Hello,

We sell construction toys under our own brand and have them made under contract. For next year we want a radio-controlled off-road pickup on mecanum wheels, sold as a kit that the buyer builds. It should drive forwards, slide sideways and spin on the spot. We plan 30,000 kits a year, for ages 10 and up.

It has to join the sets our customers own: 8 mm hole pitch, 4.9 mm pin holes, cross axles of nominal 4.8 mm. It goes together by hand without glue or tools, and comes apart again. Anything electrical arrives closed and tested. We would like the builder to see gears turning and each wheel give over bumps.

The finished car may be at most 420 mm long, 300 wide and 230 high, and weigh up to 1.8 kg. It runs on dry floors, rugs and paving. We want at least 0.7 m/s on the level, a climb of 1 in 10, 25 mm of clearance between the wheels, and all four wheels still driving when one stands on a 5 mm rug edge. Children lean on things: 40 N on the roof must break nothing.

Half an hour of play on a charge, please, from a built-in battery that charges by USB-C. The headlamps should light and it should make sounds. It must pass EN 71-1 and EN 62115.

Our 2.4 GHz twin-stick remote exists already, so leave that out. The kit, without remote and carton, should cost us no more than 25 US dollars ex works, with tooling paid separately.

Regards,
Product manager, construction toys

The designer's answer:

I start with the loads. At the full 1.8 kg, a 1 in 10 ramp asks 1.8 × 9.81 × 0.0995 = 1.76 N, or 0.44 N at each wheel. Pressing 40 N on the roof as well loads the rear wheels most, since a pickup's cab sits behind the middle. With the roof's centre 32 mm back on a wheelbase of 240, a rear wheel carries 40 × 152 / 480 + 4.4 = 17 N. Pressed at the roof's rear corner, 68 mm back and 48 aside, it carries 40 × 188 / 240 × 153 / 210 + 4.4 = 27 N. A mecanum car steers by the balance of four wheels, so each needs its own motor and each must stay loaded.

**A wheel without gaps**

I take a wheel of 100 mm, with rollers at 45° whose spindles lie 40 mm from the axle. Six rollers would be cheapest, but each would have to bear over 30° of wheel turn either way, and there its radius is down to 3.6 mm. The hard core alone has a radius of more than 4. With nine, each bears over 20.5° where 20 is needed, and its radius at that point is still 7.1 mm. The roller is 20 mm across and 48 long: two TPE halves pressed on a PA6 core that spins on an acetal cross axle.

The lugs that hold the spindles could be moulded on the rim. But lugs at both ends trap the mould between them, and nine slides would have to leave sideways. I make each crown of lugs a separate ring, keyed and pressed on the rim, so that every ring opens in a straight pull. Both rings of a wheel are the same piece. Left and right hands need two moulds, and the wheels are placed so that the top rollers form an X seen from above.

The drive torque on the ramp is modest: 0.44 N × 50 mm = 0.022 N m a wheel.

**Torque from a cheap motor**

The price points to brushed 130-size motors, plain bearings and no encoders. At 6 V such a motor gives 0.0007 N m rated at the shaft and 12,500 rpm free. Two planetary stages of 4.8 to 1 make 23 to 1. With the motor in line with the axle, that would leave about 0.011 N m at the wheel, half of what the ramp needs. A third stage inside the module would cure it, but nobody would see it turn. I put the third stage outside, as a 12-tooth bevel pinion on a 36-tooth gear, which the buyer assembles in an open frame. The whole ratio is 69 to 1: 0.0007 × 69 × 0.65 = 0.031 N m rated and 0.16 at stall. Free speed is 181 rpm, or 0.95 m/s.

The bearing beam sits close behind the pinion, so that the pinion cannot climb out of mesh. Planets and large gear are PA6, suns and pinion acetal, so these meshes pair two different plastics. The ring is moulded in the module's PA6 nose, and there the planets run on their own kind.

Left open, the bevel mesh would take a finger from above and from below. Each frame therefore carries two clear guards, one piece used both ways up, and two long pins through the frame's inner rail hold the pair. They arch round the axle at a radius of 22.4 mm, which leaves 27.6 mm to the floor at any angle of the arm. The widest gap that stays, before the bearing beam, is 6 mm.

The wheel's middle stands 105 mm from the car's centre line, and as a roller passes, its contact wanders 40 × tan 20° = 15 mm to either side of that. If the axle ran only in the frame's two rails, the outer one at 52, the load would hang up to 65 mm beyond the edge of the bearing, and 17 N would bend the axle to about 160 MPa. An ear on the frame adds a third bearing at 76. The overhang falls to 41 mm at worst: 17 × 41 / 6.9 mm³ is about 100 MPa, and the 27 N from the roof's rear corner make about 160. That is beyond acetal, and more than PA6 with 30% glass bears when damp, so the wheel axle is steel, which yields only at 235 MPa or more. It is cut from drawn cross bar and headed cold. The frame is acetal, and the axle turns in it directly. A fork that snaps behind a bush would yield in steel when squeezed. So the bush itself is pressed on the axle's inner end and must hold by friction, against a thrust of 0.16 / 0.05 = 3.2 N from a stalled drive. Pulled off by hand, it lets wheel and axle out again.

**Four arms that give**

On a rigid chassis, a rug edge under one wheel unloads another, and the car veers. Motors fixed in the chassis would need jointed shafts at every corner, which the price does not like. So each motor lies along a swing arm and the whole drive moves with it. Only the motor's cable crosses the pivot, and it leaves the module close beside it. Rails on both sides of the arm run to the pivot, but the motor module, pinned to both, takes a share of the wheel load that is yet to be worked out.

The pivot lies 72 mm from the axle horizontally and 114 above the floor. A strut stands square to the arm on a lever of 64 mm. Its spring of 0.7 mm wire gives 0.48 N/mm, which is 0.48 × (64/72)² = 0.38 N/mm at the wheel. A 5 mm edge under one wheel twists the car by 1.25 mm a corner and shifts about 0.5 N, against 4.2 N on each wheel at the 1.7 kg that I expect.

This layout has a price. All of the drive force acts on the arm at the pivot's height: 0.63 N × 114 mm = 0.07 N m at rated torque. The spring has 0.12 N m in reserve toward either stop, at 3.5° of arm. A blocked wheel exceeds that and sends its arm to the stop. The controller's program, not yet written, is to ramp the throttle over half a second, so that ordinary starts do not: 1.7 × 0.95 / 0.5 / 4 × 0.114 = 0.09 N m. A steel pin in the barrel's slot ends the droop, and ribs on the rod end the bump.

Each arm pivots in chassis rails 12 and 60 mm from the centre line, and the wheel is outside both. It therefore lifts the outer rail and pulls the inner one down, by up to 33 and 31 N with the roof pressed in its middle, and by some 50 N each at its rear corner. Two bridges right across the car, 8 mm from the pivots, take this up, and short upright rails hang the inner rails on them by pins in shear. The front bridge doubles as the dashboard.

**Hundreds of pieces from shared tools**

At 30,000 kits every plastic piece that we make is injection moulded. Beams, rails, bushes and panels are ABS; pins, ordinary cross axles and the bearing beams are acetal, which springs and slides. Holes are tightest in the middle and open outward by 0.6°, so cores leave both ways. Pockets between a beam's holes keep its walls even. Friction pins of 4.98 mm go into the 4.9 holes, with lips only 0.22 mm high and ramped on both sides. I estimate 15 N to pull one out.

Price decides the bodywork too: one flat panel serves as cab wall, tailgate and three times as bed floor. Curved panels are 1.4 mm shells with split pegs or pin holes. The lamps, their holders and the gear guards are clear PC.

**Power and leads**

A bought two-cell pack, 7.4 V and 1 Ah, lies on a tray over the board in a box closed by four screws, low between the arms. The board is to hold receiver, four motor bridges and a USB-C charger, not yet in the model; the motors rest while it charges. Each motor has a resettable fuse that holds 0.3 A and trips at 0.6. With all four at 0.3 the car draws 4 × 0.3 + 0.15 = 1.35 A, which the pack gives for 44 minutes; harder going shortens that. The motor cables and the lamp lead plug into a row of five sockets. A splitter under the bonnet feeds four LEDs, each through its own resistor. The LEDs' soldered legs would lie bare behind their holders, so each has a sleeve shrunk on it that laps over the lead.

The factory builds motor modules, struts, box and light set. The buyer makes the wheels, then the corners and chassis, hangs the box in it, and adds flanks, front, bonnet, seats, bed and roof. A corner comes off again by its pins, once the parts built round it are off.

**Check against the brief**

- Size: met, about 378 × 260 mm of 420 × 300, and 202 high (206 at full droop) of 230.
- Mass: not shown, 1.7 kg of 1.8 by estimate; to be summed from the pieces' volumes and weighed.
- Sideways travel and spin: met in the layout; the controller's mixing is to be written, then tested on rugs and paving.
- Speed: met by calculation, 0.95 m/s free and about 0.76 at rated torque, of 0.7 asked.
- Ramp: met by calculation on hard ground, 0.022 N m needed of 0.031. The rest covers rolling resistance of some 4% of the weight, so a thick rug is to be tested.
- Clearance: met, 27.6 mm under the gear guards where 25 is asked; the frames have 30, and 29 at full droop.
- Visible springing: met, with 4.4 mm each way at the wheel.
- Rug edge: met by calculation at rest, but not shown under power. At rated torque the drive uses up 0.07 of the 0.12 N m, which leaves about 1.8 mm toward one stop where 1.25 is needed; at 1.8 kg the car sits 0.6 mm lower on its arms, which leaves 1.1. The springs' preload must be set to the weighed car.
- 40 N on the roof: to be tested, in its middle and at its rear corner. The steel wheel axles bear both by calculation, with about 100 and 160 MPa of at least 235. Rails and cab are the parts to watch, above all at that corner, where the rails take some 50 N instead of 33. Their stress at the pin holes must be worked out first.
- System fit: met for 8 mm pitch and 4.9 mm holes; cross axles of 4.7 and cross holes of 4.64 are to be tried with the buyer's pieces. Assembly and dismantling by hand: the pull of the pins and of the wheel axles' bushes is to be tested.
- USB-C, headlamps and sound: LEDs and speaker are in the model; the USB-C socket and charger must be added, and the controller's program is still to be written.
- Closed electrics: met for motors, box and splitter, and at the headlamps by the sleeves on the LEDs' legs. The factory's electrical test is yet to be set.
- Half an hour: to be tested; 44 minutes by calculation at 0.3 A a motor.
- EN 71-1 and EN 62115: to be tested. The bevel gears are the point to watch, for fingers and for grit. The clear guards keep fingers out of the mesh and the gears in sight, but grit can still enter at their open sides; a run on gritty paving must show whether to close these.
- 25 dollars: not costed; a priced parts list is needed before release. Brushed motors, plain bearings, no encoders and shared pieces serve it; the steel axles and the guards count against it. The guards' mould is tooling, which is paid separately.

Some weak spots stay open. There is no damper, and no brake beyond gear drag, which is to be put to the client. A wheel that spins or is blocked can put its arm on a stop, until the controller limits its torque. A hard sideways pull can draw a wheel and its axle out of the bush, which needs a tighter grip or a catch. At full bump a front wheel clears its arch by only about 1.4 mm, and the tolerances between them must be summed.

design.py (build123d, millimetres) builds the pieces and their assembly, and ends with product, the parts list, where each made piece names the folder of its shop programs. Its other words: bodies: what moves as one, the first standing still; joins: how the copies of a body hold; joints: a tree, each at 0 in the pose drawn; stops: copies that meet at the end of a range; loops: pins that close a linkage; couples: gears, screws, belts and cables; rolls: how it runs on the floor; springs: their two ends; cables: drawn only; order: each copy with the way it comes from, and how far; show: about six seconds of the product at work; along: threaded on before the wire is fixed; yearly: how many are made in a year; spec: the ratings, loads, sizes and flows of such a product; drives: what moves each axis. Part 1 of 4:

FILE: design.py
"""Radio-controlled mecanum pickup, built from a kit of moulded beams, pins, cross axles and panels."""

import functools
import math

from build123d import *


# ---- The beam-and-pin system: 8 mm pitch, 4.9 pin holes, cross axles of nominal 4.8 ----
PITCH = 8
BEAM_W = 7.4  # across the holes
BEAM_T = 7.8  # along the holes
HOLE_D = 4.9
RECESS_D, RECESS_H = 6.2, 0.8  # takes a pin's collar or lip
LAND = BEAM_T / 2 - RECESS_H  # half of a hole's bearing length
CORE_D, CORE_W, CORE_WEB = 8, 5.4, 2  # pockets between the holes of a beam
BEND = math.degrees(math.atan2(4, 3))  # bent beams follow the 3-4-5 triangle
AXLE_D, AXLE_ARM = 4.7, 1.84  # runs in a pin hole; in a cross hole its arms carry the torque, and friction holds it endwise
CROSS_D, CROSS_ARM = 4.64, 1.8
END_GAP = 0.1  # every element stays this far inside its modules
PIN_D, PIN_BORE = 4.98, 3.1  # friction pin
PIVOT_D = 4.7  # smooth pin
LIP_RISE, LIP_H, LIP_RAMP = 0.22, 0.8, 0.4  # over the shank, on its two prongs only; about 15 N pulls it out
COLLAR_D, COLLAR_H = 6, 1.6
SLOT_W, SLOT_L, MIDDLE_SLOT_L = 1.2, 6.3, 7
TUBE_D = 7.4  # bushes, sleeves and connectors
EYE_D = 7.7
SOCKET_REACH = 12  # from a connector's eye to the mouth of its socket
STUD_D, STUD_H = 4.8, 1.7
LEAD_IN = 0.3
DRAFT, SHUT_OFF = 0.6, 4  # degrees; the second where the halves of a mould close on each other
SLOPE = math.tan(math.radians(DRAFT))
BOTTOM = (Align.CENTER, Align.CENTER, Align.MIN)
X, Y, Z = Vector(1, 0, 0), Vector(0, 1, 0), Vector(0, 0, 1)


def turned(points, plane=Plane.XY):
    """A solid of revolution about the plane's normal, from (radius, height) corners."""
    with BuildPart() as body:
        with BuildSketch(Plane(plane.origin, plane.x_dir, -plane.y_dir)):
            with BuildLine():
                Polyline(*points, close=True)
            make_face()
        revolve(axis=Axis(plane.origin, plane.z_dir))
    return body.part


@functools.cache
def pin_hole():
    """The system's hole, along z, with a recess at each end."""
    r, big, end = HOLE_D / 2, RECESS_D / 2, PITCH / 2
    half = [(r + SLOPE * LAND, LAND), (big - 0.05, LAND), (big, end), (0, end)]
    return turned([*[(a, -h) for a, h in half[::-1]], (r, 0), *half])


@functools.cache
def cross(d=CROSS_D, arm=CROSS_ARM):
    """The section of a cross axle or its hole."""
    with BuildSketch() as section:
        Rectangle(2 * d, arm)
        Rectangle(arm, 2 * d)
        Circle(d / 2, mode=Mode.INTERSECT)
    return section.sketch


@functools.cache
def lead_in():
    return turned([(0, 0), (CROSS_D / 2 - LEAD_IN, 0), (CROSS_ARM / 2, -2 * LEAD_IN), (0, -2 * LEAD_IN)])


@functools.cache
def cross_hole(depth):
    """A cross hole from z = 0 down, formed by a side core, with a lead-in at its mouth."""
    with BuildPart() as hole:
        extrude(cross(), -depth)
        add(lead_in())
    return hole.part


@functools.cache
def cross_mouth():
    """The flared mouth of a cross hole that opens upward at z = 0."""
    r, depth = CROSS_D / 2 + LEAD_IN, 2 * LEAD_IN
    with BuildPart() as mouth:
        for angle in (0, 90):
            with BuildSketch():
                Rectangle(2 * CROSS_D, CROSS_ARM + 2 * LEAD_IN, rotation=angle)
            extrude(amount=-depth, taper=35)
        add(turned([(0, 0), (r, 0), (r - 0.4, -depth), (0, -depth)]), mode=Mode.INTERSECT)
    return mouth.part


@functools.cache
def drafted_cross_hole(below, above):
    """A cross hole along the mould's pull, tightest at z = 0, with a lead-in where it opens below and above."""
    r, arm = CROSS_D / 2 - 0.01, CROSS_ARM - 0.04
    reaches = list(filter(None, (-below, above)))
    with BuildPart() as hole:
        for reach in reaches:
            with BuildSketch():
                Rectangle(2 * CROSS_D, arm)
                Rectangle(arm, 2 * CROSS_D)
            extrude(amount=reach, taper=-DRAFT)
        add(turned([(0, -below - 1), (r + SLOPE * (below + 1), -below - 1), (r, 0), (r + SLOPE * (above + 1), above + 1), (0, above + 1)]), mode=Mode.INTERSECT)
        with Locations(*[Location((0, 0, reach), (180 * (reach < 0), 0, 0)) for reach in reaches]):
            add(cross_mouth())
    return hole.part


@functools.cache
def core_pockets():
    """The four pockets that keep a beam's walls even between two holes."""
    with BuildPart() as pockets:
        with BuildSketch(Plane.XY.offset(CORE_WEB / 2)):
            with GridLocations(0, CORE_W * 3 / 4, 1, 2):
                Rectangle(PITCH / 2, CORE_W / 4 - 0.1)
        extrude(amount=BEAM_T / 2, taper=-1)
        with GridLocations(PITCH, 0, 2, 1):
            Cone(CORE_D / 2 + 0.06, CORE_D / 2 - 0.08, PITCH, align=BOTTOM, mode=Mode.SUBTRACT)
        mirror(about=Plane.XY)
    return pockets.part


def beam(*legs, keyed=False):
    """A straight, bent or L beam, holes along z; keyed: each leg ends in a cross hole."""
    with BuildPart() as part:
        with BuildSketch():
            Circle(BEAM_W / 2)
            for count, angle in legs:
                with Locations(Rot(Z=angle) * Pos((count - 1) * PITCH / 2)):
                    SlotCenterToCenter((count - 1) * PITCH, BEAM_W)
        extrude(amount=BEAM_T / 2, taper=DRAFT)
        mirror(about=Plane.XY)
        spots = [Rot(Z=angle) * Pos(n * PITCH) for count, angle in legs for n in range(1, count - keyed)]
        with Locations(Location(), *spots):
            add(pin_hole(), mode=Mode.SUBTRACT)
        if legs:
            with Locations(*[Rot(Z=angle) * Pos((n - 0.5) * PITCH) for count, angle in legs for n in range(1, count)]):
                add(core_pockets(), mode=Mode.SUBTRACT)
        if keyed:
            with Locations(*[Rot(Z=angle) * Pos((count - 1) * PITCH) for count, angle in legs]):
                add(drafted_cross_hole(PITCH / 2, PITCH / 2), mode=Mode.SUBTRACT)
    return part.part


def rail(pattern):
    """A beam along x whose holes run along z ("z") or across it ("y"), one letter a module."""
    length = (len(pattern) - 1) * PITCH
    with BuildPart() as part:
        with BuildSketch():
            with Locations((length / 2, 0)):
                RectangleRounded(length + BEAM_T, BEAM_T, 2.5)
        extrude(amount=BEAM_T / 2, taper=DRAFT)
        mirror(about=Plane.XY)
        with Locations(*[Location((n * PITCH, 0, 0), (90 * (way == "y"), 0, 0)) for n, way in enumerate(pattern)]):
            add(pin_hole(), mode=Mode.SUBTRACT)
    return part.part


def axle(length):
    """A cross axle along x, from x = 0."""
    r, a, b = AXLE_D / 2, END_GAP, length - END_GAP
    with BuildPart() as part:
        extrude(Plane.YZ * cross(AXLE_D, AXLE_ARM), length)
        add(turned([(0, a), (r - 0.6, a), (r + 0.2, a + 0.8), (r + 0.2, b - 0.8), (r - 0.6, b), (0, b)], Plane.YZ), mode=Mode.INTERSECT)
    return part.part


def barbs(profile, rise, plane=Plane.YZ):
    """A lip for two prongs: one round (radius, height) outline moved outward on each, so that it passes a round hole when they give."""
    one = turned([(0, profile[0][1]), *profile, (0, profile[-1][1])], plane)
    with BuildPart() as both:
        with Locations(Y * rise, Y * -rise):
            add(one)
    return both.part


def lip(end, way=1, rise=LIP_RISE):
    """The lip of a shank that ends at x = end and points that way; it has a ramp on each side, so that a pull closes the prongs as a push does."""
    r, tip = PIN_D / 2, end - way * END_GAP
    return barbs([(r - rise - 0.03, tip - way * LIP_H), (r, tip - way * (LIP_H - LIP_RAMP)), (r - 0.4, tip)], rise)


def middle_slots(pattern):
    """A shank with another beyond it has no lip: it holds by friction, and a closed slot about this x lets it give."""
    return [PITCH * sum(c in "psa" for c in pattern[:n]) + COLLAR_H / 2 + 0.4 + MIDDLE_SLOT_L / 2 for n in range(len(pattern)) if pattern[n : n + 2] == "pp"]


def pin(pattern):
    """A hollow pin along x, one letter a module from x = 0: p a friction shank, s a smooth one, a a cross axle; | is a collar, ( a head and o a stud."""
    shanks = [c for c in pattern if c in "psa"]
    length, start = len(shanks) * PITCH, shanks.count("a") * PITCH
    r, big, crest, collar = PIN_D / 2, COLLAR_D / 2, LIP_H - LIP_RAMP + END_GAP, COLLAR_H / 2
    ends, floor = [(length, 1)], 0
    if pattern[0] in "ps":
        first, start = PIVOT_D / 2 if pattern[0] == "s" else r, PITCH
        side = [(0, crest), (first, crest), (first, PITCH - collar), (big, PITCH - collar)]
        ends.append((0, -1))
    elif pattern[0] == "(":
        side = [(0, END_GAP), (big, END_GAP)]
    elif pattern[0] == "o":
        side, floor = [(0, -STUD_H), (STUD_D / 2, -STUD_H), (STUD_D / 2, END_GAP), (big, END_GAP)], collar
    else:
        side, floor = [(0, start + END_GAP), (big, start + END_GAP)], start + COLLAR_H
    side += [(big, start + collar), (r, start + collar), (r, length - crest), (0, length - crest)]
    with BuildPart() as part:
        add(turned(side, Plane.YZ))
        for end, way in ends:
            add(lip(end, way))
            with Locations((end, 0, 0)):
                Box(2 * SLOT_L, SLOT_W, PITCH, mode=Mode.SUBTRACT)
        for x in middle_slots(pattern):
            with Locations((x, 0, 0)):
                Box(MIDDLE_SLOT_L, PITCH, SLOT_W, mode=Mode.SUBTRACT)
        add(turned([(0, floor), (PIN_BORE / 2, floor), (PIN_BORE / 2, length), (0, length)], Plane.YZ), mode=Mode.SUBTRACT)
        if pattern[0] == "a":
            add(axle(start + 1.2))
    return part.part


def tube(length, waist=0.0):
    """A bush or sleeve along x about its middle, with a cross hole right through."""
    r, h = TUBE_D / 2, length / 2 - END_GAP
    half = ([(r - waist, h - 1.4), (r, h - 1.1)] if waist else []) + [(r, h - LEAD_IN), (r - LEAD_IN, h), (0, h)]
    with BuildPart() as part:
        add(turned([*[(a, -x) for a, x in half[::-1]], *half], Plane.YZ))
        extrude(Plane.YZ.offset(-h) * cross(), 2 * h, mode=Mode.SUBTRACT)
        with Locations(*[Rot(Y=a) * Pos(Z=h) for a in (90, -90)]):
            add(lead_in(), mode=Mode.SUBTRACT)
    return part.part


FLUTED_D, FLUTED_ARM = 6.8, 3.8


def make_fluted_sleeve():
    """A sleeve whose outside follows its cross hole."""
    with BuildPart() as part:
        add(tube(2 * PITCH))
        extrude(Plane.YZ * cross(FLUTED_D, FLUTED_ARM), PITCH, both=True, mode=Mode.INTERSECT)
    return part.part


def socket_planes(angles):
    return [Rot(Z=a) * Rot(Y=90) for a in angles]


def connector(*angles, stub=None):
    """An eye along z with an axle socket at each angle. A slanted arm is a cross stub for a bush, not a socket"""
    reach, r = SOCKET_REACH - END_GAP, TUBE_D / 2 - 0.05
    with BuildPart() as part:
        with Locations(*socket_planes(angles)):
            add(turned([(0, 1.5), (r, 1.5), (r, reach - LEAD_IN), (r - LEAD_IN, reach), (0, reach)]))
        if stub:
            with Locations(Rot(Z=stub)):
                add(turned([(0, 0.5), (r, 0.5), (r, PITCH / 2), (0, PITCH / 2)], Plane.YZ))
                add(axle(2.5 * PITCH - 2).moved(Pos(2)))
        add(turned([(0, -BEAM_T / 2), (EYE_D / 2 - 0.05, -BEAM_T / 2), (EYE_D / 2, 0), (EYE_D / 2 - 0.05, BEAM_T / 2), (0, BEAM_T / 2)]))
        add(pin_hole(), mode=Mode.SUBTRACT)
        with Locations(*[m * Pos(Z=reach) for m in socket_planes(angles)]):
            add(cross_hole(PITCH - END_GAP), mode=Mode.SUBTRACT)
    return part.part


BALL_D, BALL_NECK_D, BALL_MOUTH_D, BALL_EYE_D, BALL_EYE_T, BALL_REACH = 5.96, 3.2, 5.5, 7.8, 3.8, 16


def make_ball_socket():
    """A split eye along z that snaps over a ball, on an axle socket along x."""
    reach, r = BALL_REACH - END_GAP, TUBE_D / 2 - 0.05
    with BuildPart() as part:
        Cylinder(BALL_EYE_D / 2, BALL_EYE_T)
        add(turned([(0, 3), (BALL_EYE_T / 2 - 0.1, 3), (BALL_EYE_T / 2 - 0.1, 4.6), (r, PITCH - 0.6), (r, reach - LEAD_IN), (r - LEAD_IN, reach), (0, reach)], Plane.YZ))
        Cylinder(BALL_MOUTH_D / 2, BALL_EYE_T, mode=Mode.SUBTRACT)
        Sphere(BALL_D / 2 + 0.01, rotation=(0, 0, 180), mode=Mode.SUBTRACT)
        with Locations((-BALL_EYE_D / 2, 0, 0)):
            Box(BALL_EYE_D, 1, BALL_EYE_T, mode=Mode.SUBTRACT)
        with Locations(Pos(reach) * Rot(Y=90)):
            add(cross_hole(PITCH - END_GAP), mode=Mode.SUBTRACT)
    return part.part


def make_ball_axle():
    """A hollow ball at the origin, with a cross axle beyond its neck along x."""
    root = PITCH / 2
    with BuildPart() as part:
        Sphere(BALL_D / 2, rotation=(0, 90, 0))
        add(turned([(0, 0), (BALL_NECK_D / 2, 0), (BALL_NECK_D / 2, root + 0.7), (0, root + 0.7)], Plane.YZ))
        add(axle(2 * PITCH).moved(Pos(root)))
        add(turned([(0, -root), (1.5, -root), (1.3, 1.2), (0, 1.2)], Plane.YZ), mode=Mode.SUBTRACT)
    return part.part


PILLAR_RUN = Vector(3, 4, 5) * PITCH  # a screen pillar goes so far in, back and up
FOOT_WAY = Vector(PILLAR_RUN.X, math.hypot(PILLAR_RUN.Y, PILLAR_RUN.Z)).normalized()
FOOT_REACH = PILLAR_RUN.length - 5 * PITCH - END_GAP  # to the end of the stub


def make_pillar_foot():
    """An angled connector with its eye along x. The slanted arm ends in a cross stub, not a socket"""
    arm, end, r = Plane((0, 0, 0), FOOT_WAY, Z).location, BEAM_T / 2, TUBE_D / 2 - 0.05
    with BuildPart() as part:
        with Locations(arm):
            add(turned([(0, 1), (r, 1), (r, FOOT_REACH - PITCH), (0, FOOT_REACH - PITCH)], Plane.YZ))
            add(axle(PITCH + 2).moved(Pos(FOOT_REACH - PITCH - 2)))
        with Locations((end + PITCH / 2, 0, 0)):  # clears the beam beside it
            Box(PITCH, PITCH + 0.2, PITCH, mode=Mode.SUBTRACT)
        with BuildSketch(Plane(arm).offset(CORE_WEB / 2)):
            with Locations((5.6, 0)):
                Rectangle(2.4, 2.6)
        pocket = extrude(amount=r, taper=-1, mode=Mode.SUBTRACT)
        mirror(pocket, Plane.XY, mode=Mode.SUBTRACT)
        Cylinder(EYE_D / 2, 2 * end, rotation=(0, 90, 0))
        with Locations(Rot(Y=90)):
            add(pin_hole(), mode=Mode.SUBTRACT)
    return part.part


def make_cross_block():
    """A pin hole along z at the origin, and a cross hole along y one module on."""
    with BuildPart() as part:
        with BuildSketch():
            with Locations((PITCH, 0)):
                SlotCenterToCenter(2 * PITCH, EYE_D)
        extrude(amount=BEAM_T / 2, taper=DRAFT)
        mirror(about=Plane.XY)
        with BuildSketch(Plane.XZ):
            SlotCenterToCenter(2 * PITCH, BEAM_T - 0.02)
        extrude(amount=PITCH, both=True, mode=Mode.INTERSECT)
        add(pin_hole(), mode=Mode.SUBTRACT)
        with Locations(Pos(PITCH) * Rot(X=90) * Pos(Z=EYE_D / 2)):
            add(cross_hole(EYE_D), mode=Mode.SUBTRACT)
    return part.part


FRAME_L, FRAME_W = 9, 5  # modules
FRAME_SIDE_HOLES = [(n * PITCH, side * (FRAME_W - 1) / 2 * PITCH, 90 * side) for n in range(1, FRAME_L, 2) for side in (1, -1)]
FRAME_SIDE_HOLES += [(x, n * PITCH, angle) for x, angle in ((0, 180), ((FRAME_L - 1) * PITCH, 0)) for n in (-1, 0, 1)]
EAR_X, EAR_Y = 3 * PITCH, 5 * PITCH  # the wheel axle's third bearing
FRAME_FACE_HOLES = [(n * PITCH, side * (FRAME_W - 1) / 2 * PITCH) for n in range(0, FRAME_L, 2) for side in (1, -1)]
FRAME_FACE_HOLES += [(EAR_X + side * PITCH, EAR_Y - n * PITCH) for n in range(3) for side in (1, -1)]


def make_drive_frame():
    """An open frame with holes in all three directions, and an ear that carries the axle close to the wheel; the inner recesses run through as slots."""
    length, width = (FRAME_L - 1) * PITCH, (FRAME_W - 1) * PITCH
    ear, sides = (EAR_X, (EAR_Y + width / 2) / 2), [*FRAME_SIDE_HOLES, (EAR_X, EAR_Y, 90)]
    with BuildPart() as part:
        with BuildSketch():
            with Locations((length / 2, 0)):
                RectangleRounded(length + BEAM_T, width + BEAM_T, BEAM_T / 2)
            with Locations(ear):
                RectangleRounded(2 * PITCH + BEAM_T, EAR_Y - width / 2 + BEAM_T - 0.2, BEAM_W / 2)
        extrude(amount=BEAM_T / 2, taper=DRAFT)
        with BuildSketch():
            with Locations((length / 2, 0)):
                Rectangle(length - BEAM_T, width - BEAM_T)
            with Locations(ear):
                Rectangle(2 * PITCH - BEAM_T, EAR_Y - width / 2 - BEAM_T)
            with Locations(*[Pos(x, y) * Rot(Z=a) * Pos(-LAND - 1) for x, y, a in [*sides, (EAR_X, width / 2, -90)]]):
                Rectangle(2, RECESS_D + 0.2)
        extrude(amount=BEAM_T / 2, taper=-DRAFT, mode=Mode.SUBTRACT)
        mirror(about=Plane.XY)
        with Locations(*FRAME_FACE_HOLES, *[Pos(x, y) * Rot(Z=a) * Rot(Y=90) for x, y, a in sides]):
            add(pin_hole(), mode=Mode.SUBTRACT)
    return part.part


# ---- Panels: z is the outward face's normal, z = 0 the middle of their layer ----
WALL = 1.4
PEG_L, PEG_BORE, PEG_BEAD, PEG_SLOT_L = 8, 2.8, 0.24, 6.5  # split pegs on the hidden side; a ramped bead catches in a recess, and leaves the mould once the core of bore and slot is drawn
BOSS_D, BOSS_SLOPE = 8.2, math.tan(math.radians(1))
DEEP = 24  # reach of tools that pass right through a panel


def peg(top):
    """A shouldered peg that hangs from z = top into the pin hole of the layer below."""
    neck, tip = -BEAM_T / 2, -BEAM_T / 2 - PEG_L
    r = lambda z: PIN_D / 2 + SLOPE * (z + PITCH)
    crest = tip + 0.45
    with BuildPart() as part:
        add(turned([(0, crest), (r(crest), crest), (r(neck - RECESS_H), neck - RECESS_H), (r(neck) + 0.2, neck), (TUBE_D / 2 - 0.3, neck), (TUBE_D / 2 - 0.3 + SLOPE * (top - neck), top), (0, top)]))
        add(barbs([(r(crest) - PEG_BEAD - 0.03, crest + LIP_RAMP), (r(crest), crest), (r(crest) - 0.35, tip)], PEG_BEAD, Plane.XY))
    return part.part


def peg_core(top):
    """A peg's bore and slot."""
    tip = -BEAM_T / 2 - PEG_L
    with BuildPart() as core:
        add(turned([(0, tip), (PEG_BORE / 2, tip), (PEG_BORE / 2 - SLOPE * (top - tip), top), (0, top)]))
        with BuildSketch(Plane.XY.offset(tip)):
            Rectangle(RECESS_D, SLOT_W)
        extrude(amount=PEG_SLOT_L, taper=DRAFT)
    return core.part


def boss(top):
    """The tube round a pin hole that opens in a panel's face."""
    return turned([(0, -BEAM_T / 2), (BOSS_D / 2, -BEAM_T / 2), (BOSS_D / 2 + BOSS_SLOPE * (top + BEAM_T / 2), top), (0, top)])


def lug(count, top, depth=2 * LAND + RECESS_H):
    """A lug under a panel for a row of pin holes that open toward +x; a pin's lip catches behind it."""
    with BuildPart() as part:
        with BuildSketch(Plane.XY.offset(-BEAM_T / 2)):
            with Locations((depth / 2 - LAND + 0.05, 0)):
                Rectangle(depth - 0.2, count * PITCH - 0.5)
        extrude(amount=top + BEAM_T / 2, taper=-DRAFT)
        fillet(part.edges().filter_by(Axis.X).group_by(Axis.Z)[0], 3.5)
    return part.part


def lip_room(count):
    """Where a lug stands close to a skirt or boss, this keeps the room for the pins' lips open toward the foot."""
    with BuildPart() as room:
        with BuildSketch(Plane.XY.offset(-BEAM_T / 2)):
            with Locations((-(PITCH / 2 + LAND) / 2, 0)):
                Rectangle(PITCH / 2 - LAND + 0.2, (count - 1) * PITCH + RECESS_D + 0.15)
        extrude(amount=BEAM_T / 2, taper=DRAFT)
    return room.part


def lug_holes(lugs):
    """Each hole of the lugs (x, y, z, angle, count), with z along the hole and outward."""
    return [Pos(x, y, z) * Rot(Z=angle) * Pos(Y=(n - (count - 1) / 2) * PITCH) * Rot(Y=90) for x, y, z, angle, count in lugs for n in range(count)]


def tray(size, holes=(), pegs=(), lugs=(), seams=()):
    """A flat panel of size modules with a skirt all round; seams are shallow lines (x, y, length, width) in its face."""
    length, width, top = size[0] * PITCH - 2 * END_GAP, size[1] * PITCH - 2 * END_GAP, BEAM_T / 2
    under = top - WALL
    with BuildPart() as room:
        with BuildSketch(Plane.XY.offset(-top)):
            RectangleRounded(length - 2 * WALL, width - 2 * WALL, 0.9)
        extrude(amount=BEAM_T - WALL, taper=DRAFT)
        fillet(room.edges().group_by(Axis.Z)[-1], WALL / 2)
        for x, y in holes:
            add(Pos(x, y) * boss(top), mode=Mode.SUBTRACT)
        for x, y, z, angle, count in lugs:
            add(Pos(x, y, z) * Rot(Z=angle) * lug(count, top), mode=Mode.SUBTRACT)
            add(Pos(x, y, z) * Rot(Z=angle) * lip_room(count))
    with BuildPart() as part:
        with BuildSketch(Plane.XY.offset(-top)):
            RectangleRounded(length, width, 1.6)
        extrude(amount=BEAM_T, taper=DRAFT)
        chamfer(part.edges().group_by(Axis.Z)[-1], LEAD_IN)
        add(room.part, mode=Mode.SUBTRACT)
        for x, y in pegs:
            add(Pos(x, y) * peg(under))
            add(Pos(x, y) * peg_core(under), mode=Mode.SUBTRACT)
        if holes or lugs:
            with Locations(*holes, *lug_holes(lugs)):
                add(pin_hole(), mode=Mode.SUBTRACT)
        for x, y, a, b in seams:
            with Locations((x, y, top)):
                Box(a, b, 0.7, mode=Mode.SUBTRACT)
    return part.part


def skin(rows, inset=0.0):
    """All that lies under a panel's face, or inset below it. A row is (x, y0, y1, height, r0, r1): flat from y0 to y1, falling away by those radii."""
    sweep = math.radians(72)
    with BuildPart() as body:
        for x, y0, y1, height, r0, r1 in rows:
            with BuildSketch(Plane.YZ.offset(x)):
                with BuildLine():
                    feet = []
                    for y, r, way in ((y0, r0, -1), (y1, r1, 1)):
                        arc = [(y + way * (r - inset) * math.sin(a), height - r + (r - inset) * math.cos(a)) for a in (0, sweep / 2, sweep)]
                        feet.append((arc[2][0] + way * (arc[2][1] + 3 * DEEP) / math.tan(sweep), -3 * DEEP))
                        ThreePointArc(*arc)
                        Line(arc[2], feet[-1])
                    Line((y0, height - inset), (y1, height - inset))
                    Line(*feet)
                make_face()
        loft(ruled=True)
    return body.part


def fairing(rows, outline, holes=(), pegs=(), lugs=(), slits=(), skirts=(), trim=()):
    """A curved panel: the skin over rows, cut to an outline. holes (x, y, z) open in its face; slits and skirts are (x, y, length, width); trim blunts a steep edge under the line through two points."""
    under = skin(rows, WALL)
    fittings = [Pos(*at) * boss(DEEP) for at in holes] + [Pos(*at) * peg(DEEP) for at in pegs]
    fittings += [Pos(x, y, z) * Rot(Z=angle) * lug(count, DEEP) for x, y, z, angle, count in lugs]
    fittings += [extrude(Pos(x, y, -BEAM_T / 2) * Rectangle(a, b, mode=Mode.PRIVATE), DEEP, taper=-DRAFT, mode=Mode.PRIVATE) for x, y, a, b in skirts]
    with BuildPart() as room:
        add(under)
        if trim:
            ConvexPolyhedron([(x, y + out, z - down) for x, y, z in trim for out in (0, PITCH) for down in (0, DEEP)])
        add(fittings, mode=Mode.SUBTRACT)
    with BuildPart() as part:
        with BuildSketch() as plan:
            with BuildLine():
                Polyline(*outline, close=True)
            make_face()
            fillet(plan.vertices(), 1.2)
        extrude(amount=DEEP, both=True)
        add(fittings)
        add(skin(rows), mode=Mode.INTERSECT)
        add(room.part, mode=Mode.SUBTRACT)
        for at in pegs:
            add((Pos(*at) * peg_core(DEEP)) & under, mode=Mode.SUBTRACT)
        if holes or lugs:
            with Locations(*holes, *lug_holes(lugs)):
                add(pin_hole(), mode=Mode.SUBTRACT)
        for x, y, z in holes:
            with Locations((x, y, z + PITCH / 2)):
                Cone(RECESS_D / 2, RECESS_D / 2 + BOSS_SLOPE * DEEP, DEEP, align=BOTTOM, mode=Mode.SUBTRACT)
        for x, y, a, b in slits:
            with Locations((x, y)):
                Box(a, b, 2 * DEEP, mode=Mode.SUBTRACT)
    return part.part


def mirrored(spec):
    """The sizes of the same fairing for the other side of the car."""
    other = {key: [(v[0], -v[1], *v[2:]) for v in spec[key]] for key in spec}
    other["rows"] = [(x, -y1, -y0, height, r1, r0) for x, y0, y1, height, r0, r1 in spec["rows"]]
    other["lugs"] = [(x, -y, z, -angle, count) for x, y, z, angle, count in spec.get("lugs", ())]
    return other


# Flat panels, about their middle
BULKHEAD = dict(size=(12, 5), holes=[(s * x, y) for s in (1, -1) for x, ys in ((12, (-8, 16)), (20, (-16,)), (28, (-8, 0, 8, 16)), (36, (-8, 8)), (44, (-16, -8, 0, 8, 16))) for y in ys])
BED_SIDE = dict(size=(11, 3), holes=[(x, y) for x in (-32, 32) for y in (-8, 8)], pegs=[(-24, -8), (24, -8)], lugs=[(40, 8, 0, 0, 1), (-40, 8, 0, 180, 1)])
FLAT_PANEL = dict(  # one stock panel serves as the cab's rear wall, the tailgate and the bed's floor
    size=(12, 3),
    holes=[(x, y) for x in (-36, 36) for y in (-8, 8)],
    lugs=[lug_ for s in (1, -1) for lug_ in ((s * 20, -8, 0, -90, 1), (s * 20, 8, 0, 90, 1), (s * 44, 0, 0, 90 - s * 90, 3))],
    seams=[(0, y, 56, 1.2) for y in (-4.6, 4.6)],
)
LAMP_PITCH = 24
ROOF = dict(
    size=(12, 9),
    holes=[(s * LAMP_PITCH, -8) for s in (1, -1)],
    lugs=[lug_ for s in (1, -1) for lug_ in ((s * 28, -32, 0, -90, 1), (s * 44, -32, 0, 90 - s * 90, 1), (s * 44, 16, 0, 90 - s * 90, 1), (s * 40, 32, 0, 90, 2))],
    seams=[(x, 0, 1.2, 60) for x in (-16, 16)],
)
SEAT_PAN = dict(size=(3, 3), pegs=[(-8, -6), (8, -6)])
SEAT_BACK = dict(size=(3, 4.5), lugs=[(8, -13.2, 0, 0, 1), (-8, -13.2, 0, 180, 1)])
HEADREST_Y = 22  # from the middle of the seat back
SEAT_NOTCHES, SEAT_NOTCH_L, SEAT_NOTCH_H = (-4, 6), 3.2, 1  # in both side rims
GRILLE = dict(size=(6, 4), pegs=[(x, y) for x in (-12, 12) for y in (-12, 12)])
GRILLE_BARS, GRILLE_PITCH, GRILLE_BAR_W, GRILLE_BAR_H = 12, 3.9, 2.2, 2

# Curved panels of the left side, about the cell that places them
BONNET_CENTRE = dict(  # x forward
    rows=[(-44, -26, 26, 13.4, 8, 8), (64, -26, 26, 3.8, 8, 8)],
    outline=[(-40, -23.8), (59, -23.8), (59, 23.8), (-40, 23.8)],
    holes=[(x, y, 0) for x in (-32, 0, 32) for y in (-20, 20)],
    skirts=[(58.1, 0, 1.4, 45)],
)
BONNET_SIDE = dict(  # x forward, y outward
    rows=[(-12, -24, 2, 13.8, 8, 29), (96, -24, 5, 4.2, 8, 26)],
    outline=[(-8, -19.5), (90.5, -19.5), (90.5, 8), (68, 8), (59, 23), (32, 26.5), (4, 27), (-8, 22)],
    holes=[(0, 0, 0), (8, 22.5, -3), (32, 22.5, -4)],
    pegs=[(48, 0, 0)],
    lugs=[(77.4, 4, 0, 90, 3)],
    skirts=[(89.5, -5.4, 1.4, 25.8)],
    trim=[(-8, 22, -2.8), (48, 22, -4.6)],
)
ARCH_TOP = dict(  # x forward, y outward
    rows=[(-46, -18, -14, 8, 8, 60), (38, -18, -14, 8, 8, 60)],
    outline=[(-42, -12), (14, -12), (34, -4), (30, 3.9), (-34, 3.9), (-42, -4)],
    lugs=[(-12, 0, 0, 90, 4)],
)
DOOR_LOW = dict(  # x forward, y down; its shoulder sweeps in to the foot of the door's top, so that the side runs through
    rows=[(-88, 0, 5, 0.6, 24, 12), (56, 5, 10, 4.6, 24, 12)],
    outline=[(51, -4), (51, 17), (-66, 10), (-82, -11.9), (9, -11.9), (15, -4.6)],
    pegs=[(16, 0, 0), (-48, 0, 0)],
    lugs=[(42, 12.8, -0.6, 90, 1), (18, 11.4, -1.2, 90, 1)],
)
DOOR_TOP = dict(  # x forward, y down
    rows=[(-48, 1, 10, 5.6, 20, 20), (52, 4, 10, 5.8, 16, 20)],
    outline=[(47, 11.9), (44, -1), (0, -10), (-21, -13.5), (-36, -8), (-43, 11.9)],
    holes=[(-24, -8, 0)],
    pegs=[(0, 0, 0), (0, 8, 0)],
)
APRON = dict(  # x up, y toward the middle of the car
    rows=[(-14, -11, 2, 0, 44, 30), (-4.5, -11, 2, 4.4, 44, 30), (14, -11, 2, 4.4, 44, 30)],
    outline=[(11.6, 3.7), (-11, 3.7), (-9, -22), (-2, -34), (0.4, -34), (0.4, -27.5), (11.6, -27.5)],
    holes=[(-4, -12, -1)],
    pegs=[(0, 0, 0), (8, 0, 0)],
    lugs=[(8, -8, 0, 0, 1)],
    slits=[(2.4, -17, 1.2, 16), (5.8, -19, 1.2, 12)],
)
CHIN = dict(rows=[(-36, -1, 1, 3.9, 14, 12), (36, -1, 1, 3.9, 14, 12)], outline=[(-31.8, 3.8), (-31.8, -4), (-20, -9), (20, -9), (31.8, -4), (31.8, 3.8)], pegs=[(-20, 0, 0), (20, 0, 0)])
MIRROR = dict(  # x forward
    rows=[(-32, -0.5, 0.5, -0.6, 7, 7), (-18, -0.8, 0.8, 2.8, 8, 8), (-6, -1, 1, 4.4, 9, 9), (8, -1, 1, 4.4, 9, 9)],
    outline=[(3.9, -7), (3.9, 7), (-8, 7), (-19, 5.4), (-28, 2), (-28, -2), (-19, -5.4), (-8, -7)],
    lugs=[(0, 0, 0, 0, 1)],
)


def make_seat_back():
    with BuildPart() as part:
        add(tray(**SEAT_BACK))
        edge = SEAT_BACK["size"][1] * PITCH / 2 - WALL / 2
        with BuildSketch(Plane.YZ):
            with Locations((HEADREST_Y, 0)):
                Circle(EYE_D / 2)
            with Locations(((edge + HEADREST_Y) / 2, 0)):
                Rectangle(HEADREST_Y - edge, 4)
        extrude(amount=BEAM_T / 2, both=True)
        with Locations(Location((0, HEADREST_Y, 0), (0, 90, 0))):
            add(pin_hole(), mode=Mode.SUBTRACT)
        with Locations(*[(0, y, -BEAM_T / 2) for y in SEAT_NOTCHES]):
            Box(SEAT_BACK["size"][0] * PITCH, SEAT_NOTCH_L, SEAT_NOTCH_H, align=BOTTOM, mode=Mode.SUBTRACT)
    return part.part


def make_grille():
    """A shallow tray behind upright bars."""
    length, width = (n * PITCH - 2 * END_GAP for n in GRILLE["size"])
    face = BEAM_T / 2 - GRILLE_BAR_H
    with BuildPart() as part:
        with BuildSketch(Plane.XY.offset(-BEAM_T / 2)):
            RectangleRounded(length, width, 1)
        extrude(amount=BEAM_T - GRILLE_BAR_H, taper=DRAFT)
        with BuildSketch(Plane.XY.offset(-BEAM_T / 2)):
            Rectangle(length - 2 * WALL, width - 2 * WALL)
        extrude(amount=BEAM_T - GRILLE_BAR_H - WALL, taper=DRAFT, mode=Mode.SUBTRACT)
        with BuildSketch(Plane.XY.offset(face)):
            with GridLocations(GRILLE_PITCH, 0, GRILLE_BARS, 1):
                Rectangle(GRILLE_BAR_W, width - 1)
        extrude(amount=GRILLE_BAR_H, taper=8)
        with Locations(*GRILLE["pegs"]):
            add(peg(face - WALL / 2))
            add(peg_core(face - WALL), mode=Mode.SUBTRACT)
    return part.part


RACK_L, RACK_TEETH, RACK_TOOTH_H = 32, 10, 1.6


def make_roof_rack():
    """The toothed bar in the middle of the screen's header, with an axle socket in each end."""
    end, root = RACK_L / 2 - END_GAP, BEAM_T / 2 - RACK_TOOTH_H / 2
    with BuildPart() as part:
        with BuildSketch():
            Rectangle(2 * end, BEAM_W)
        extrude(amount=root, taper=DRAFT)
        extrude(part.faces().sort_by(Axis.Z)[0], BEAM_T / 2, taper=DRAFT)
        with BuildSketch(Plane.XY.offset(root)):
            with GridLocations(math.pi, 0, RACK_TEETH, 1):
                Rectangle(2.1, BEAM_W - 0.2)
        extrude(amount=RACK_TOOTH_H, taper=18)
        with BuildSketch(Plane.XY.offset(-BEAM_T / 2)):
            Rectangle(RACK_L - 2 * PITCH - 2 * WALL, BEAM_W - 2 * WALL)
        extrude(amount=BEAM_T / 2 + root - WALL, taper=DRAFT, mode=Mode.SUBTRACT)
        with Locations(*[Rot(Y=a) * Pos(Z=end) for a in (90, -90)]):
            add(cross_hole(PITCH - END_GAP), mode=Mode.SUBTRACT)
    return part.part


# ---- Lamps ----
ROOF_LAMP_D, ROOF_LAMP_T = 15.8, 2.4
LENS_STEPS, LENS_SWEEP, LENS_STUD_H, LENS_JOINT = 4, 17, 1.2, 0.8  # each step is one module wide
LENS_L = LENS_STEPS * PITCH - 2 * END_GAP
LENS_SOCKETS, LENS_WINDOW, LENS_POCKETS = (0, 16), (5.2, 1), ((8.4, 4.8), (23.6, 5.6))
HOLDER_L, HOLDER_DEPTH, HOLDER_LIP = 14, 5, 0.28  # depth in the lens
LED_D, LED_PITCH = 3, 2.5
LEG_SLEEVE_L, LEG_SLEEVE_LAP = 5.5, 1.5  # the lap lies on the lead


def make_roof_lamp():
    """A clear round plate with four studs, on a hub with a cross hole."""
    top, face = BEAM_T / 2, BEAM_T / 2 - STUD_H
    with BuildPart() as part:
        add(turned([(0, -top), (TUBE_D / 2, -top), (TUBE_D / 2 + 0.1, face - ROOF_LAMP_T), (ROOF_LAMP_D / 2, face - ROOF_LAMP_T), (ROOF_LAMP_D / 2, face), (0, face)]))
        with Locations((0, 0, face)), GridLocations(PITCH - 0.4, PITCH - 0.4, 2, 2):
            Cylinder(STUD_D / 2, STUD_H, align=BOTTOM)
            Cylinder(PIN_BORE / 2 - 0.3, STUD_H, align=BOTTOM, mode=Mode.SUBTRACT)
        add(drafted_cross_hole(PITCH / 2, PITCH / 2), mode=Mode.SUBTRACT)
    return part.part


def lens_back(x):
    """Height of a headlamp socket's mouth."""
    return -BEAM_T / 2 - x * math.tan(math.radians(LENS_SWEEP))


def lens_face(x):
    """Height of a headlamp's step."""
    return lens_back(x) + BEAM_T


def make_headlamp():
    """A row of clear studded elements that step back along x, with two sockets for lamp holders. They are one moulding"""
    start, back, step = -BEAM_T / 2, lens_back(LENS_SOCKETS[1]), PITCH / 2 + 0.4
    with BuildPart() as part:
        with BuildSketch(Plane.XY.offset(back)):
            with Locations((start + LENS_L / 2, 0)):
                Rectangle(LENS_L, BEAM_T)
        extrude(amount=DEEP, taper=DRAFT)
        with BuildSketch(Plane.XZ):
            with BuildLine():
                far, stairs = start + LENS_L + 1, [(start - 1, lens_face(0))]
                for x in range(PITCH, LENS_STEPS * PITCH, PITCH):
                    edge, high, low = x - PITCH / 2, lens_face(x - PITCH), lens_face(x)
                    stairs += [(edge - 0.6, high), (edge - 0.1, high - 0.5), (edge, low - LENS_JOINT / 2), (edge + LENS_JOINT / 2, low - LENS_JOINT / 2), (edge + LENS_JOINT, low)]
                Polyline(*stairs, (far, low), (far, back), (step + 0.4, back), (step, start), (start - 1, start), close=True)
            make_face()
        extrude(amount=PITCH, both=True, mode=Mode.INTERSECT)
        with Locations(*[(x, 0, lens_face(x)) for x in range(0, LENS_STEPS * PITCH, PITCH)]):
            add(turned([(0, 0), (STUD_D / 2, 0), (STUD_D / 2 - 0.05, LENS_STUD_H - LEAD_IN), (STUD_D / 2 - LEAD_IN, LENS_STUD_H), (0, LENS_STUD_H)]))
        for x in LENS_SOCKETS:
            with Locations((x, 0, lens_back(x))):
                Cone(PIN_D / 2 + SLOPE * (HOLDER_DEPTH + 1), PIN_D / 2 + SLOPE, HOLDER_DEPTH + END_GAP, align=BOTTOM, mode=Mode.SUBTRACT)
            with Locations((x, 0, lens_back(x) + HOLDER_DEPTH + END_GAP - LENS_WINDOW[1])):  # the holder's lips catch in this window
                Box(LENS_WINDOW[0], 2 * PITCH, LENS_WINDOW[1], align=BOTTOM, mode=Mode.SUBTRACT)
        for x, length in LENS_POCKETS:
            with BuildSketch(Plane.XY.offset(back)):
                with Locations((x, 0)):
                    Rectangle(length, BEAM_T - 2 * WALL)
            extrude(amount=lens_face(PITCH * round(x / PITCH)) - WALL - back, taper=DRAFT, mode=Mode.SUBTRACT)
    return part.part


def make_lamp_holder():
    """A clear headed pin along x that snaps into the lens from behind; the lamp is glued into its head, at x = 0."""
    r, bore, head, catch = PIN_D / 2, LED_D / 2 + 0.05, HOLDER_L - HOLDER_DEPTH - PITCH + RECESS_H - END_GAP, HOLDER_L - LIP_H
    with BuildPart() as part:
        add(turned([(0, 0), (COLLAR_D / 2, 0), (COLLAR_D / 2, head), (r, head), (r, catch), (0, catch)], Plane.YZ))
        add(lip(HOLDER_L + END_GAP, rise=HOLDER_LIP))
        add(turned([(0, 0), (bore, 0), (bore, HOLDER_L), (0, HOLDER_L)], Plane.YZ), mode=Mode.SUBTRACT)
        with Locations((HOLDER_L, 0, 0)):
            Box(2 * PEG_SLOT_L, SLOT_W, PITCH, mode=Mode.SUBTRACT)
    return part.part


def make_leg_sleeve():
    """A tube shrunk on one leg of an LED and on the end of its lead; z = 0 is the back of the LED's flange."""
    leg_end = LEG_SLEEVE_L - LEG_SLEEVE_LAP
    return turned([(0.34, END_GAP), (0.7, END_GAP), (0.8, leg_end), (0.8, LEG_SLEEVE_L), (0.52, LEG_SLEEVE_L), (0.52, leg_end), (0.34, leg_end - 0.4)])


def make_led():
    """LED 3: flange on z = 0."""
    with BuildPart() as part:
        Cylinder(1.9, 1, align=BOTTOM)
        Cylinder(LED_D / 2, 3.7, align=BOTTOM)
        with Locations((0, 0, 3.7)):
            Sphere(LED_D / 2)
        with GridLocations(LED_PITCH, 0, 2, 1):
            Box(0.5, 0.5, 4, align=(Align.CENTER, Align.CENTER, Align.MAX))
    return part.part


# ---- Gears ----
PRESSURE_ANGLE = 20


def gear_outline(module, teeth, tip, root, backlash, turn=0.0):
    """An involute outline with a tooth at the angle turn; tip and root in modules from the pitch circle."""
    pitch = module * teeth / 2
    base = pitch * math.cos(math.radians(PRESSURE_ANGLE))
    outer, inner = pitch + tip * module, pitch - root * module
    involute = lambda r: math.tan(math.acos(base / r)) - math.acos(base / r)
    half = lambda r: (math.pi * module / 2 - backlash) / (2 * pitch) + involute(pitch) - involute(max(r, base))
    polar = lambda r, a: (r * math.cos(a), r * math.sin(a))
    low = max(base, inner)
    with BuildSketch() as outline:
        with BuildLine():
            for n in range(teeth):
                a = math.radians(turn + 360 * n / teeth)
                for way in (-1, 1):
                    ThreePointArc(*[polar(r, a + way * half(r)) for r in (low, (low + outer) / 2, outer)])
                    if inner < base:
                        Line(polar(inner, a + way * half(base)), polar(base, a + way * half(base)))
                Line(polar(outer, a - half(outer)), polar(outer, a + half(outer)))
                Line(polar(inner, a + half(low)), polar(inner, a + 2 * math.pi / teeth - half(low)))
        make_face()
    return outline.sketch


# Bevel pair in each drive frame, module 1
BEVEL_MODULE, GEAR_TEETH, PINION_TEETH = 1, 36, 12
GEAR_R, PINION_R = BEVEL_MODULE * GEAR_TEETH / 2, BEVEL_MODULE * PINION_TEETH / 2
GEAR_OUTSIDE, GEAR_FACE_IN, GEAR_RIM_IN = 18.8, 13.6, 11.6  # radii
PINION_TOE, PINION_HEEL, PINION_BACK = 14.4, 18.8, 28  # from the wheel's axle
GEAR_HUB = 2.5 * PITCH - END_GAP  # from the gear's middle: the hub spans the frame
BEVEL_BACKLASH = 0.12


def make_bevel_gear():
    """A double bevel gear: either face meshes with a pinion whose axis lies one module from the gear's middle."""
    half, flank = BEAM_T / 2, math.tan(math.radians(PRESSURE_ANGLE))
    cone = lambda r, depth: PITCH - (PINION_R + depth) * r / GEAR_R  # the pitch cone, or one that lies depth under it
    with BuildPart() as gap:
        for r in (GEAR_FACE_IN - 1, GEAR_OUTSIDE + 1):
            with BuildSketch(Plane.YZ.offset(r)):
                with BuildLine():
                    wide = lambda depth: (math.pi * BEVEL_MODULE / 4 + BEVEL_BACKLASH / 2 - depth * flank * 0.95) * r / GEAR_R
                    Polyline(*[(way * wide(depth), cone(r, depth)) for way, depth in ((-1, 1.25), (1, 1.25), (1, -1.8), (-1, -1.8))], close=True)
                make_face()
        loft(ruled=True)
        mirror(about=Plane.XY)
        with BuildSketch():  # the notch that carries the gap across the rim
            with BuildLine():
                Polyline((GEAR_R - 1.4, -0.3), (GEAR_OUTSIDE + 0.5, -1.2), (GEAR_OUTSIDE + 0.5, 1.2), (GEAR_R - 1.4, 0.3), close=True)
            make_face()
        extrude(amount=half, both=True)
    face = [(TUBE_D / 2, half), (TUBE_D / 2 + 0.1, 1), (GEAR_RIM_IN, 1), (GEAR_RIM_IN + 0.1, cone(GEAR_FACE_IN, 1.4)), (GEAR_FACE_IN, cone(GEAR_FACE_IN, 1.4)), (GEAR_FACE_IN + 0.9, half), (GEAR_R - 0.2, cone(GEAR_R, -0.9)), (GEAR_OUTSIDE, 1.2)]
    with BuildPart() as part:
        add(turned([(0, half), *face, *[(r, -z) for r, z in face[:0:-1]], (TUBE_D / 2 - 0.1, -GEAR_HUB), (0, -GEAR_HUB)]))
        with PolarLocations(0, GEAR_TEETH):
            add(gap.part, mode=Mode.SUBTRACT)
        with PolarLocations(PITCH, 4):
            add(turned([(0, -half), (BOSS_D / 2, -half), (BOSS_D / 2 + 0.05, 0), (BOSS_D / 2, half), (0, half)]))
            add(pin_hole(), mode=Mode.SUBTRACT)
        add(drafted_cross_hole(GEAR_HUB, half), mode=Mode.SUBTRACT)
    return part.part


def make_bevel_pinion():
    """z is measured from the apex of its cone, on the wheel's axle."""
    with BuildPart() as part:
        for z in (PINION_TOE, PINION_HEEL):
            with BuildSketch(Plane.XY.offset(z)):
                add(gear_outline(BEVEL_MODULE * z / GEAR_R, PINION_TEETH, 1, 1.3, BEVEL_BACKLASH))
        loft(ruled=True)
        back = PINION_BACK - END_GAP
        add(turned([(0, PINION_HEEL), (TUBE_D / 2 + 0.5, PINION_HEEL), (TUBE_D / 2, back), (0, back)]))
        with Locations((0, 0, PINION_HEEL)):
            add(drafted_cross_hole(PINION_HEEL - PINION_TOE, back - PINION_HEEL), mode=Mode.SUBTRACT)
    return part.part


GUARD_R, GUARD_W = 22.4, 23.6  # outside, about the wheel's axle; across the frame's opening


def make_gear_guard():
    """A clear hood over one side of the bevel gears, with two pin holes beside it; z = 0 is the middle of the layer on the frame. The gear itself closes its open side."""
    foot, near = -BEAM_T / 2, PITCH / 2 + END_GAP
    with BuildPart() as room:
        with BuildSketch(Plane.XY.offset(foot)):
            with Locations((0, near + WALL + GUARD_W / 2)):
                Rectangle(2 * GUARD_R, GUARD_W)
        extrude(amount=DEEP, taper=DRAFT)
        with Locations((0, near + GUARD_W / 2, -PITCH)):
            Cylinder(GUARD_R - WALL, 3 * GUARD_W, rotation=(90, 0, 0), mode=Mode.INTERSECT)
    with BuildPart() as part:
        with BuildSketch(Plane.XY.offset(foot)):
            with Locations((0, near + GUARD_W / 2)):
                Rectangle(2 * GUARD_R, GUARD_W)
        extrude(amount=DEEP, taper=DRAFT)
        with Locations((0, near + GUARD_W / 2, -PITCH)):
            Cylinder(GUARD_R, 3 * GUARD_W, rotation=(90, 0, 0), mode=Mode.INTERSECT)
        with BuildSketch(Plane.XY.offset(foot)):
            with Locations((-PITCH, PITCH / 2), (PITCH, PITCH / 2)):
                SlotCenterToCenter(PITCH, BEAM_W, rotation=90)
        extrude(amount=BEAM_T, taper=DRAFT)
        add(room.part, mode=Mode.SUBTRACT)
        with Locations((0, 2 * PITCH, -PITCH)):  # clears the pinion's hub
            Cylinder(TUBE_D / 2 + 1.2, 3 * GUARD_R, rotation=(0, 90, 0), mode=Mode.SUBTRACT)
        with Locations((-PITCH, 0, 0), (PITCH, 0, 0)):
            add(pin_hole(), mode=Mode.SUBTRACT)
    return part.part


MODULE_W, MODULE_H, MODULE_L = 23.6, 28, 56
MODULE_FLAT, MODULE_SIDE = 7, 7.6  # half of the labelled face and half of the side; round shoulders lie between them
TAPER_Z, TAIL_H, TAIL_SHOULDER, TAIL_WEB_L = 35, 23.8, 1.5, 6  # the case narrows from here to its tail
NOSE_CHEEK, NOSE_TAPER, NOSE_ARM_L, NOSE_ARM_W = 9, 1.5, 8, 4  # beside the barrel of the gear housing
PLANET_MODULE, SUN_TEETH, PLANET_TEETH, RING_TEETH, PLANETS = 0.5, 10, 14, 38, 3
STAGE_RATIO = 1 + RING_TEETH / SUN_TEETH
ORBIT = PLANET_MODULE * (SUN_TEETH + PLANET_TEETH) / 2
PLANET_BACKLASH = 0.05
PLANET_T, CARRIER_T, CARRIER_D, PLANET_PEG_D = 2.5, 1.2, 16, 2
SUN_T, GATE_SINK = 2.1, 0.6  # the gates of sun and planets stay clear of what turns past them
NOSE_WALL = 9.2  # inner face of the gear housing's front
STAGE_Z = (9.4, 13.4)  # the carriers' front faces: output stage, first stage
PLATE_Z, MOTOR_Z, TAIL_Z = 17.4, 19, 48.6
SOCKET_D = 7.4
PLATE_PEGS = [(x, y) for x in (-6, 6) for y in (-11, 11)]
PLATE_PEG_D, PLATE_PEG_L, PLATE_RIM, CASE_WALL = 2.4, 3.4, 1.5, 1.3
STRAP_W, STRAP_T, STRAP_END = 7, 1.1, 9.5  # two straps of the case hold the module shut
LATCH_Z, LATCH_W, LATCH_L, LATCH_H = 11.3, 3, 2.2, 0.9
RELIEF_D, RELIEF_L, TAIL_WALL, LEAD_D, CORE_LEAD_D = 4.2, 3, 1.2, 2.2, 0.7  # one cable of two cores
RELIEF_GRIP = 0.5  # the bush's bore is so much under the cable
MOTOR_D, MOTOR_FLATS, MOTOR_L, MOTOR_CAP, MOTOR_TABS = 20.1, 15.1, 25, 5, 3  # size 130 can
MOTOR_SHAFT_D, MOTOR_SHAFT_L, MOTOR_BOSS_D, MOTOR_BOSS_H, TERMINAL_X = 2, 9, 6.1, 1.6, 6.6
MOTOR_RPM, MOTOR_TORQUE, MOTOR_STALL, EFFICIENCY = 12500, 0.0007, 0.0036, 0.65  # at 6 V, N m; of all three gear stages
LABEL_L, LABEL_W, LABEL_CORNER, LABEL_DEPTH = 24, 8, 2, 0.3
LINE_PITCH, LINE_W = 11.4, 0.7  # a line on each side of the label
NOSE_HOLES = [(x, y, PITCH / 2) for x in (-PITCH, PITCH) for y in (-PITCH, PITCH)]
TAIL_HOLES = [(x, y, MODULE_L - PITCH / 2) for x, y, z in NOSE_HOLES]


def module_section(width=MODULE_W, height=MODULE_H, flat=MODULE_FLAT, side=MODULE_SIDE):
    """Across a motor module: two labelled faces and two flat sides, with round shoulders between them."""
    bulge = math.hypot(width / 2 - side, height / 2 - flat) / 9
    with BuildSketch() as section:
        with BuildLine():
            for way in (1, -1):
                ends = [(way * x, way * y) for x, y in ((width / 2, -flat), (width / 2, flat), (side, height / 2), (-side, height / 2), (-width / 2, flat))]
                for a, b in (ends[0:2], ends[2:4]):
                    Line(a, b)
                for a, b in (ends[1:3], ends[3:5]):
                    SagittaArc(a, b, -bulge)
        make_face()
    return section.sketch


def case_section(inset, height=MODULE_H):
    """The section that lies so far inside the motor case's outside."""
    return module_section(MODULE_W - 2 * inset, height - 2 * inset, MODULE_FLAT - inset / 3, MODULE_SIDE - inset / 3)


def case_room(wall=CASE_WALL):
    """The room inside the motor's case."""
    rows = ((MOTOR_Z, MODULE_H), (TAPER_Z, MODULE_H), (TAIL_Z - TAIL_WALL + CASE_WALL - wall, TAIL_H + 1))
    with BuildPart() as room:
        loft([Plane.XY.offset(z) * case_section(wall + SLOPE * (z - MOTOR_Z), height) for z, height in rows], ruled=True)
        fillet(room.edges().group_by(Axis.Z)[-1], CASE_WALL / 2)
    return room.part


def module_lugs(holes, root):
    """The four lugs at one end of a motor module, standing on z = root, with their holes across the car."""
    with BuildPart() as part:
        for x, y, z in holes:
            up = 1 if root > z else -1
            add(Plane((x, y, z), X * math.copysign(1, x), Z * up).location * lug(1, abs(root - z) + 0.4, 2 * LAND + 0.7))
    return part.part


def strap_grooves():
    with BuildPart() as grooves:
        with Locations((0, 0, STRAP_END - 0.3)), GridLocations(0, MODULE_H, 1, 2):
            Box(STRAP_W + 0.4, 2 * STRAP_T + 0.1, MOTOR_Z, align=BOTTOM)
    return grooves.part

def make_motor_nose():
    """The gear housing, with the ring of both stages moulded in it: a barrel between two cheeks, and an arm to each lug."""
    front, r, top = PITCH, MODULE_W / 2, TAIL_H / 2 - 0.1
    with BuildPart() as part:
        rows = ((front, TAIL_H), (front + NOSE_TAPER, MODULE_H - 0.2), (PLATE_Z, MODULE_H))
        loft([Plane.XY.offset(z) * module_section(2 * NOSE_CHEEK, height, height / 2 - 2) for z, height in rows], ruled=True)
        add(turned([(0, front), (r - 0.5, front), (r - 0.1, front + 0.4), (r - 0.05, PLATE_Z), (0, PLATE_Z)]))
        for a in (1, -1):
            for b in (1, -1):
                root = [(a * x, b * y, front + 0.05) for x in (NOSE_CHEEK - 1, r - 0.1) for y in (top - NOSE_ARM_W - 0.4, top - 0.1)]
                ConvexPolyhedron(root + [(a * x, b * y, front + NOSE_ARM_L) for x in (NOSE_CHEEK - 1, NOSE_CHEEK + 0.3) for y in (top - NOSE_ARM_W + 0.2, top - 0.5)])
        add(module_lugs(NOSE_HOLES, front))
        with BuildSketch(Plane.XY.offset(front)):
            SlotCenterToCenter(2 * PITCH, TUBE_D - 0.4)
            Rectangle(2 * PITCH + TUBE_D - 0.4, 1.6)
            with GridLocations(2 * PITCH, 0, 2, 1):
                Rectangle(3, 2 * PITCH - 6)
            Circle(SOCKET_D / 2 + 1.6)
        extrude(amount=END_GAP - front, taper=DRAFT)
        extrude(Plane.XY.offset(NOSE_WALL) * gear_outline(PLANET_MODULE, RING_TEETH, 1.2, 0.75, -PLANET_BACKLASH), PLATE_Z - NOSE_WALL, mode=Mode.SUBTRACT)
        Cone(SOCKET_D / 2 + 0.1, SOCKET_D / 2 + 0.1 + SLOPE * PLATE_Z, PLATE_Z, align=BOTTOM, mode=Mode.SUBTRACT)
        with Locations(*[Location(at, (0, 90, 0)) for at in NOSE_HOLES]):
            add(pin_hole(), mode=Mode.SUBTRACT)
        with Locations((PITCH, 0, PITCH - 2), (-PITCH, 0, PITCH - 2)):
            add(drafted_cross_hole(PITCH - 2, 0), mode=Mode.SUBTRACT)
            extrude(Plane((PITCH, 0, PITCH - 2)) * cross(CROSS_D - 0.02, CROSS_ARM - 0.04), 2, mode=Mode.SUBTRACT)
            extrude(Plane((-PITCH, 0, PITCH - 2)) * cross(CROSS_D - 0.02, CROSS_ARM - 0.04), 2, mode=Mode.SUBTRACT)
        with Locations(*[(x, y, front + 2) for x, y in PLATE_PEGS]):  # deeper than the pegs, to keep the cheeks thin
            Cone(PLATE_PEG_D / 2 - 0.02, PLATE_PEG_D / 2 + 0.06, PLATE_Z - front - 2, align=BOTTOM, mode=Mode.SUBTRACT)
        add(strap_grooves(), mode=Mode.SUBTRACT)
        floor = MODULE_H / 2 - STRAP_T - 0.05
        with BuildSketch(Plane.YZ):
            with BuildLine():
                Polyline((floor, LATCH_Z), (floor + LATCH_H, LATCH_Z), (floor + LATCH_H, LATCH_Z + 0.6), (floor, LATCH_Z + LATCH_L), close=True)
            make_face()
            mirror(about=Plane.YZ)
        extrude(amount=LATCH_W / 2, both=True)
    return part.part


def make_motor_plate():
    """Centres the motor by its boss and holds its flats; four pegs set it to the nose, and two rims to the case."""
    with BuildPart() as part:
        extrude(Plane.XY.offset(PLATE_Z) * module_section(), MOTOR_Z - PLATE_Z)
        with BuildSketch(Plane.XY.offset(MOTOR_Z)):
            add(case_section(CASE_WALL + 0.08))
            add(case_section(CASE_WALL + 1.2), mode=Mode.SUBTRACT)
            Rectangle(MODULE_W, MOTOR_FLATS + 2, mode=Mode.SUBTRACT)
        extrude(amount=PLATE_RIM)
        with Locations((0, 0, MOTOR_Z)), GridLocations(0, MOTOR_FLATS + WALL + 0.1, 1, 2):
            Box(9, WALL, 3, align=BOTTOM)
        with Locations(*[(x, y, PLATE_Z - PLATE_PEG_L) for x, y in PLATE_PEGS]):
            Cone(PLATE_PEG_D / 2 - 0.1, PLATE_PEG_D / 2, PLATE_PEG_L, align=BOTTOM)
        Cylinder(MOTOR_BOSS_D / 2 + 0.05, 2 * MODULE_L, mode=Mode.SUBTRACT)
        add(strap_grooves(), mode=Mode.SUBTRACT)
    return part.part


def make_motor_case():
    """The cup over the motor: it narrows to its tail, where a web joins the two lugs of each labelled face."""
    inside, waist = TAIL_Z - TAIL_WALL, MODULE_H - 2 * SLOPE * (TAPER_Z - MOTOR_Z)
    tail = module_section(MODULE_W, TAIL_H, TAIL_H / 2 - TAIL_SHOULDER, MODULE_W / 2 - TAIL_SHOULDER)
    with BuildPart() as part:
        loft([Plane.XY.offset(z) * section for z, section in ((MOTOR_Z, module_section()), (TAPER_Z, module_section(height=waist)), (TAIL_Z, tail))], ruled=True)
        add(case_room(), mode=Mode.SUBTRACT)
        with BuildSketch(Plane.XY.offset(inside)):  # two ribs bear on the motor's end cap
            with GridLocations(0, 11, 1, 2):
                Rectangle(8, 1.2)
        extrude(amount=MOTOR_Z + MOTOR_L - inside, taper=DRAFT)
        add(module_lugs(TAIL_HOLES, TAIL_Z))
        with BuildSketch(Plane.XY.offset(TAIL_Z)):
            with GridLocations(MODULE_W - WALL - 0.1, 0, 2, 1):
                Rectangle(WALL, 2 * PITCH - HOLE_D)
        extrude(amount=TAIL_WEB_L, taper=DRAFT)
        with Locations(*[Location(at, (0, 90, 0)) for at in TAIL_HOLES]):
            add(pin_hole(), mode=Mode.SUBTRACT)
        with Locations((0, 0, inside)):  # the cable passes here
            Cylinder(RELIEF_D / 2, 2 * TAIL_WALL + 0.2, mode=Mode.SUBTRACT)
        with BuildSketch(Plane.XY.offset(MOTOR_Z)):
            with GridLocations(0, MODULE_H - STRAP_T, 1, 2):
                Rectangle(STRAP_W, STRAP_T)
        extrude(amount=STRAP_END - MOTOR_Z, taper=DRAFT)
        with Locations((0, 0, LATCH_Z - 0.1)):
            Box(LATCH_W + 0.4, 2 * MODULE_H, LATCH_L + 0.3, align=BOTTOM, mode=Mode.SUBTRACT)
        for side in (1, -1):
            with BuildSketch(Plane((side * (MODULE_W / 2 - LABEL_DEPTH), 0, (MOTOR_Z + TAIL_Z) / 2), Z, X * side)):
                chamfer(Rectangle(LABEL_L, LABEL_W).vertices(), LABEL_CORNER)
                with GridLocations(0, LINE_PITCH, 1, 2):
                    Rectangle(LABEL_L + 2, LINE_W)
            extrude(amount=1, mode=Mode.SUBTRACT)
    return part.part
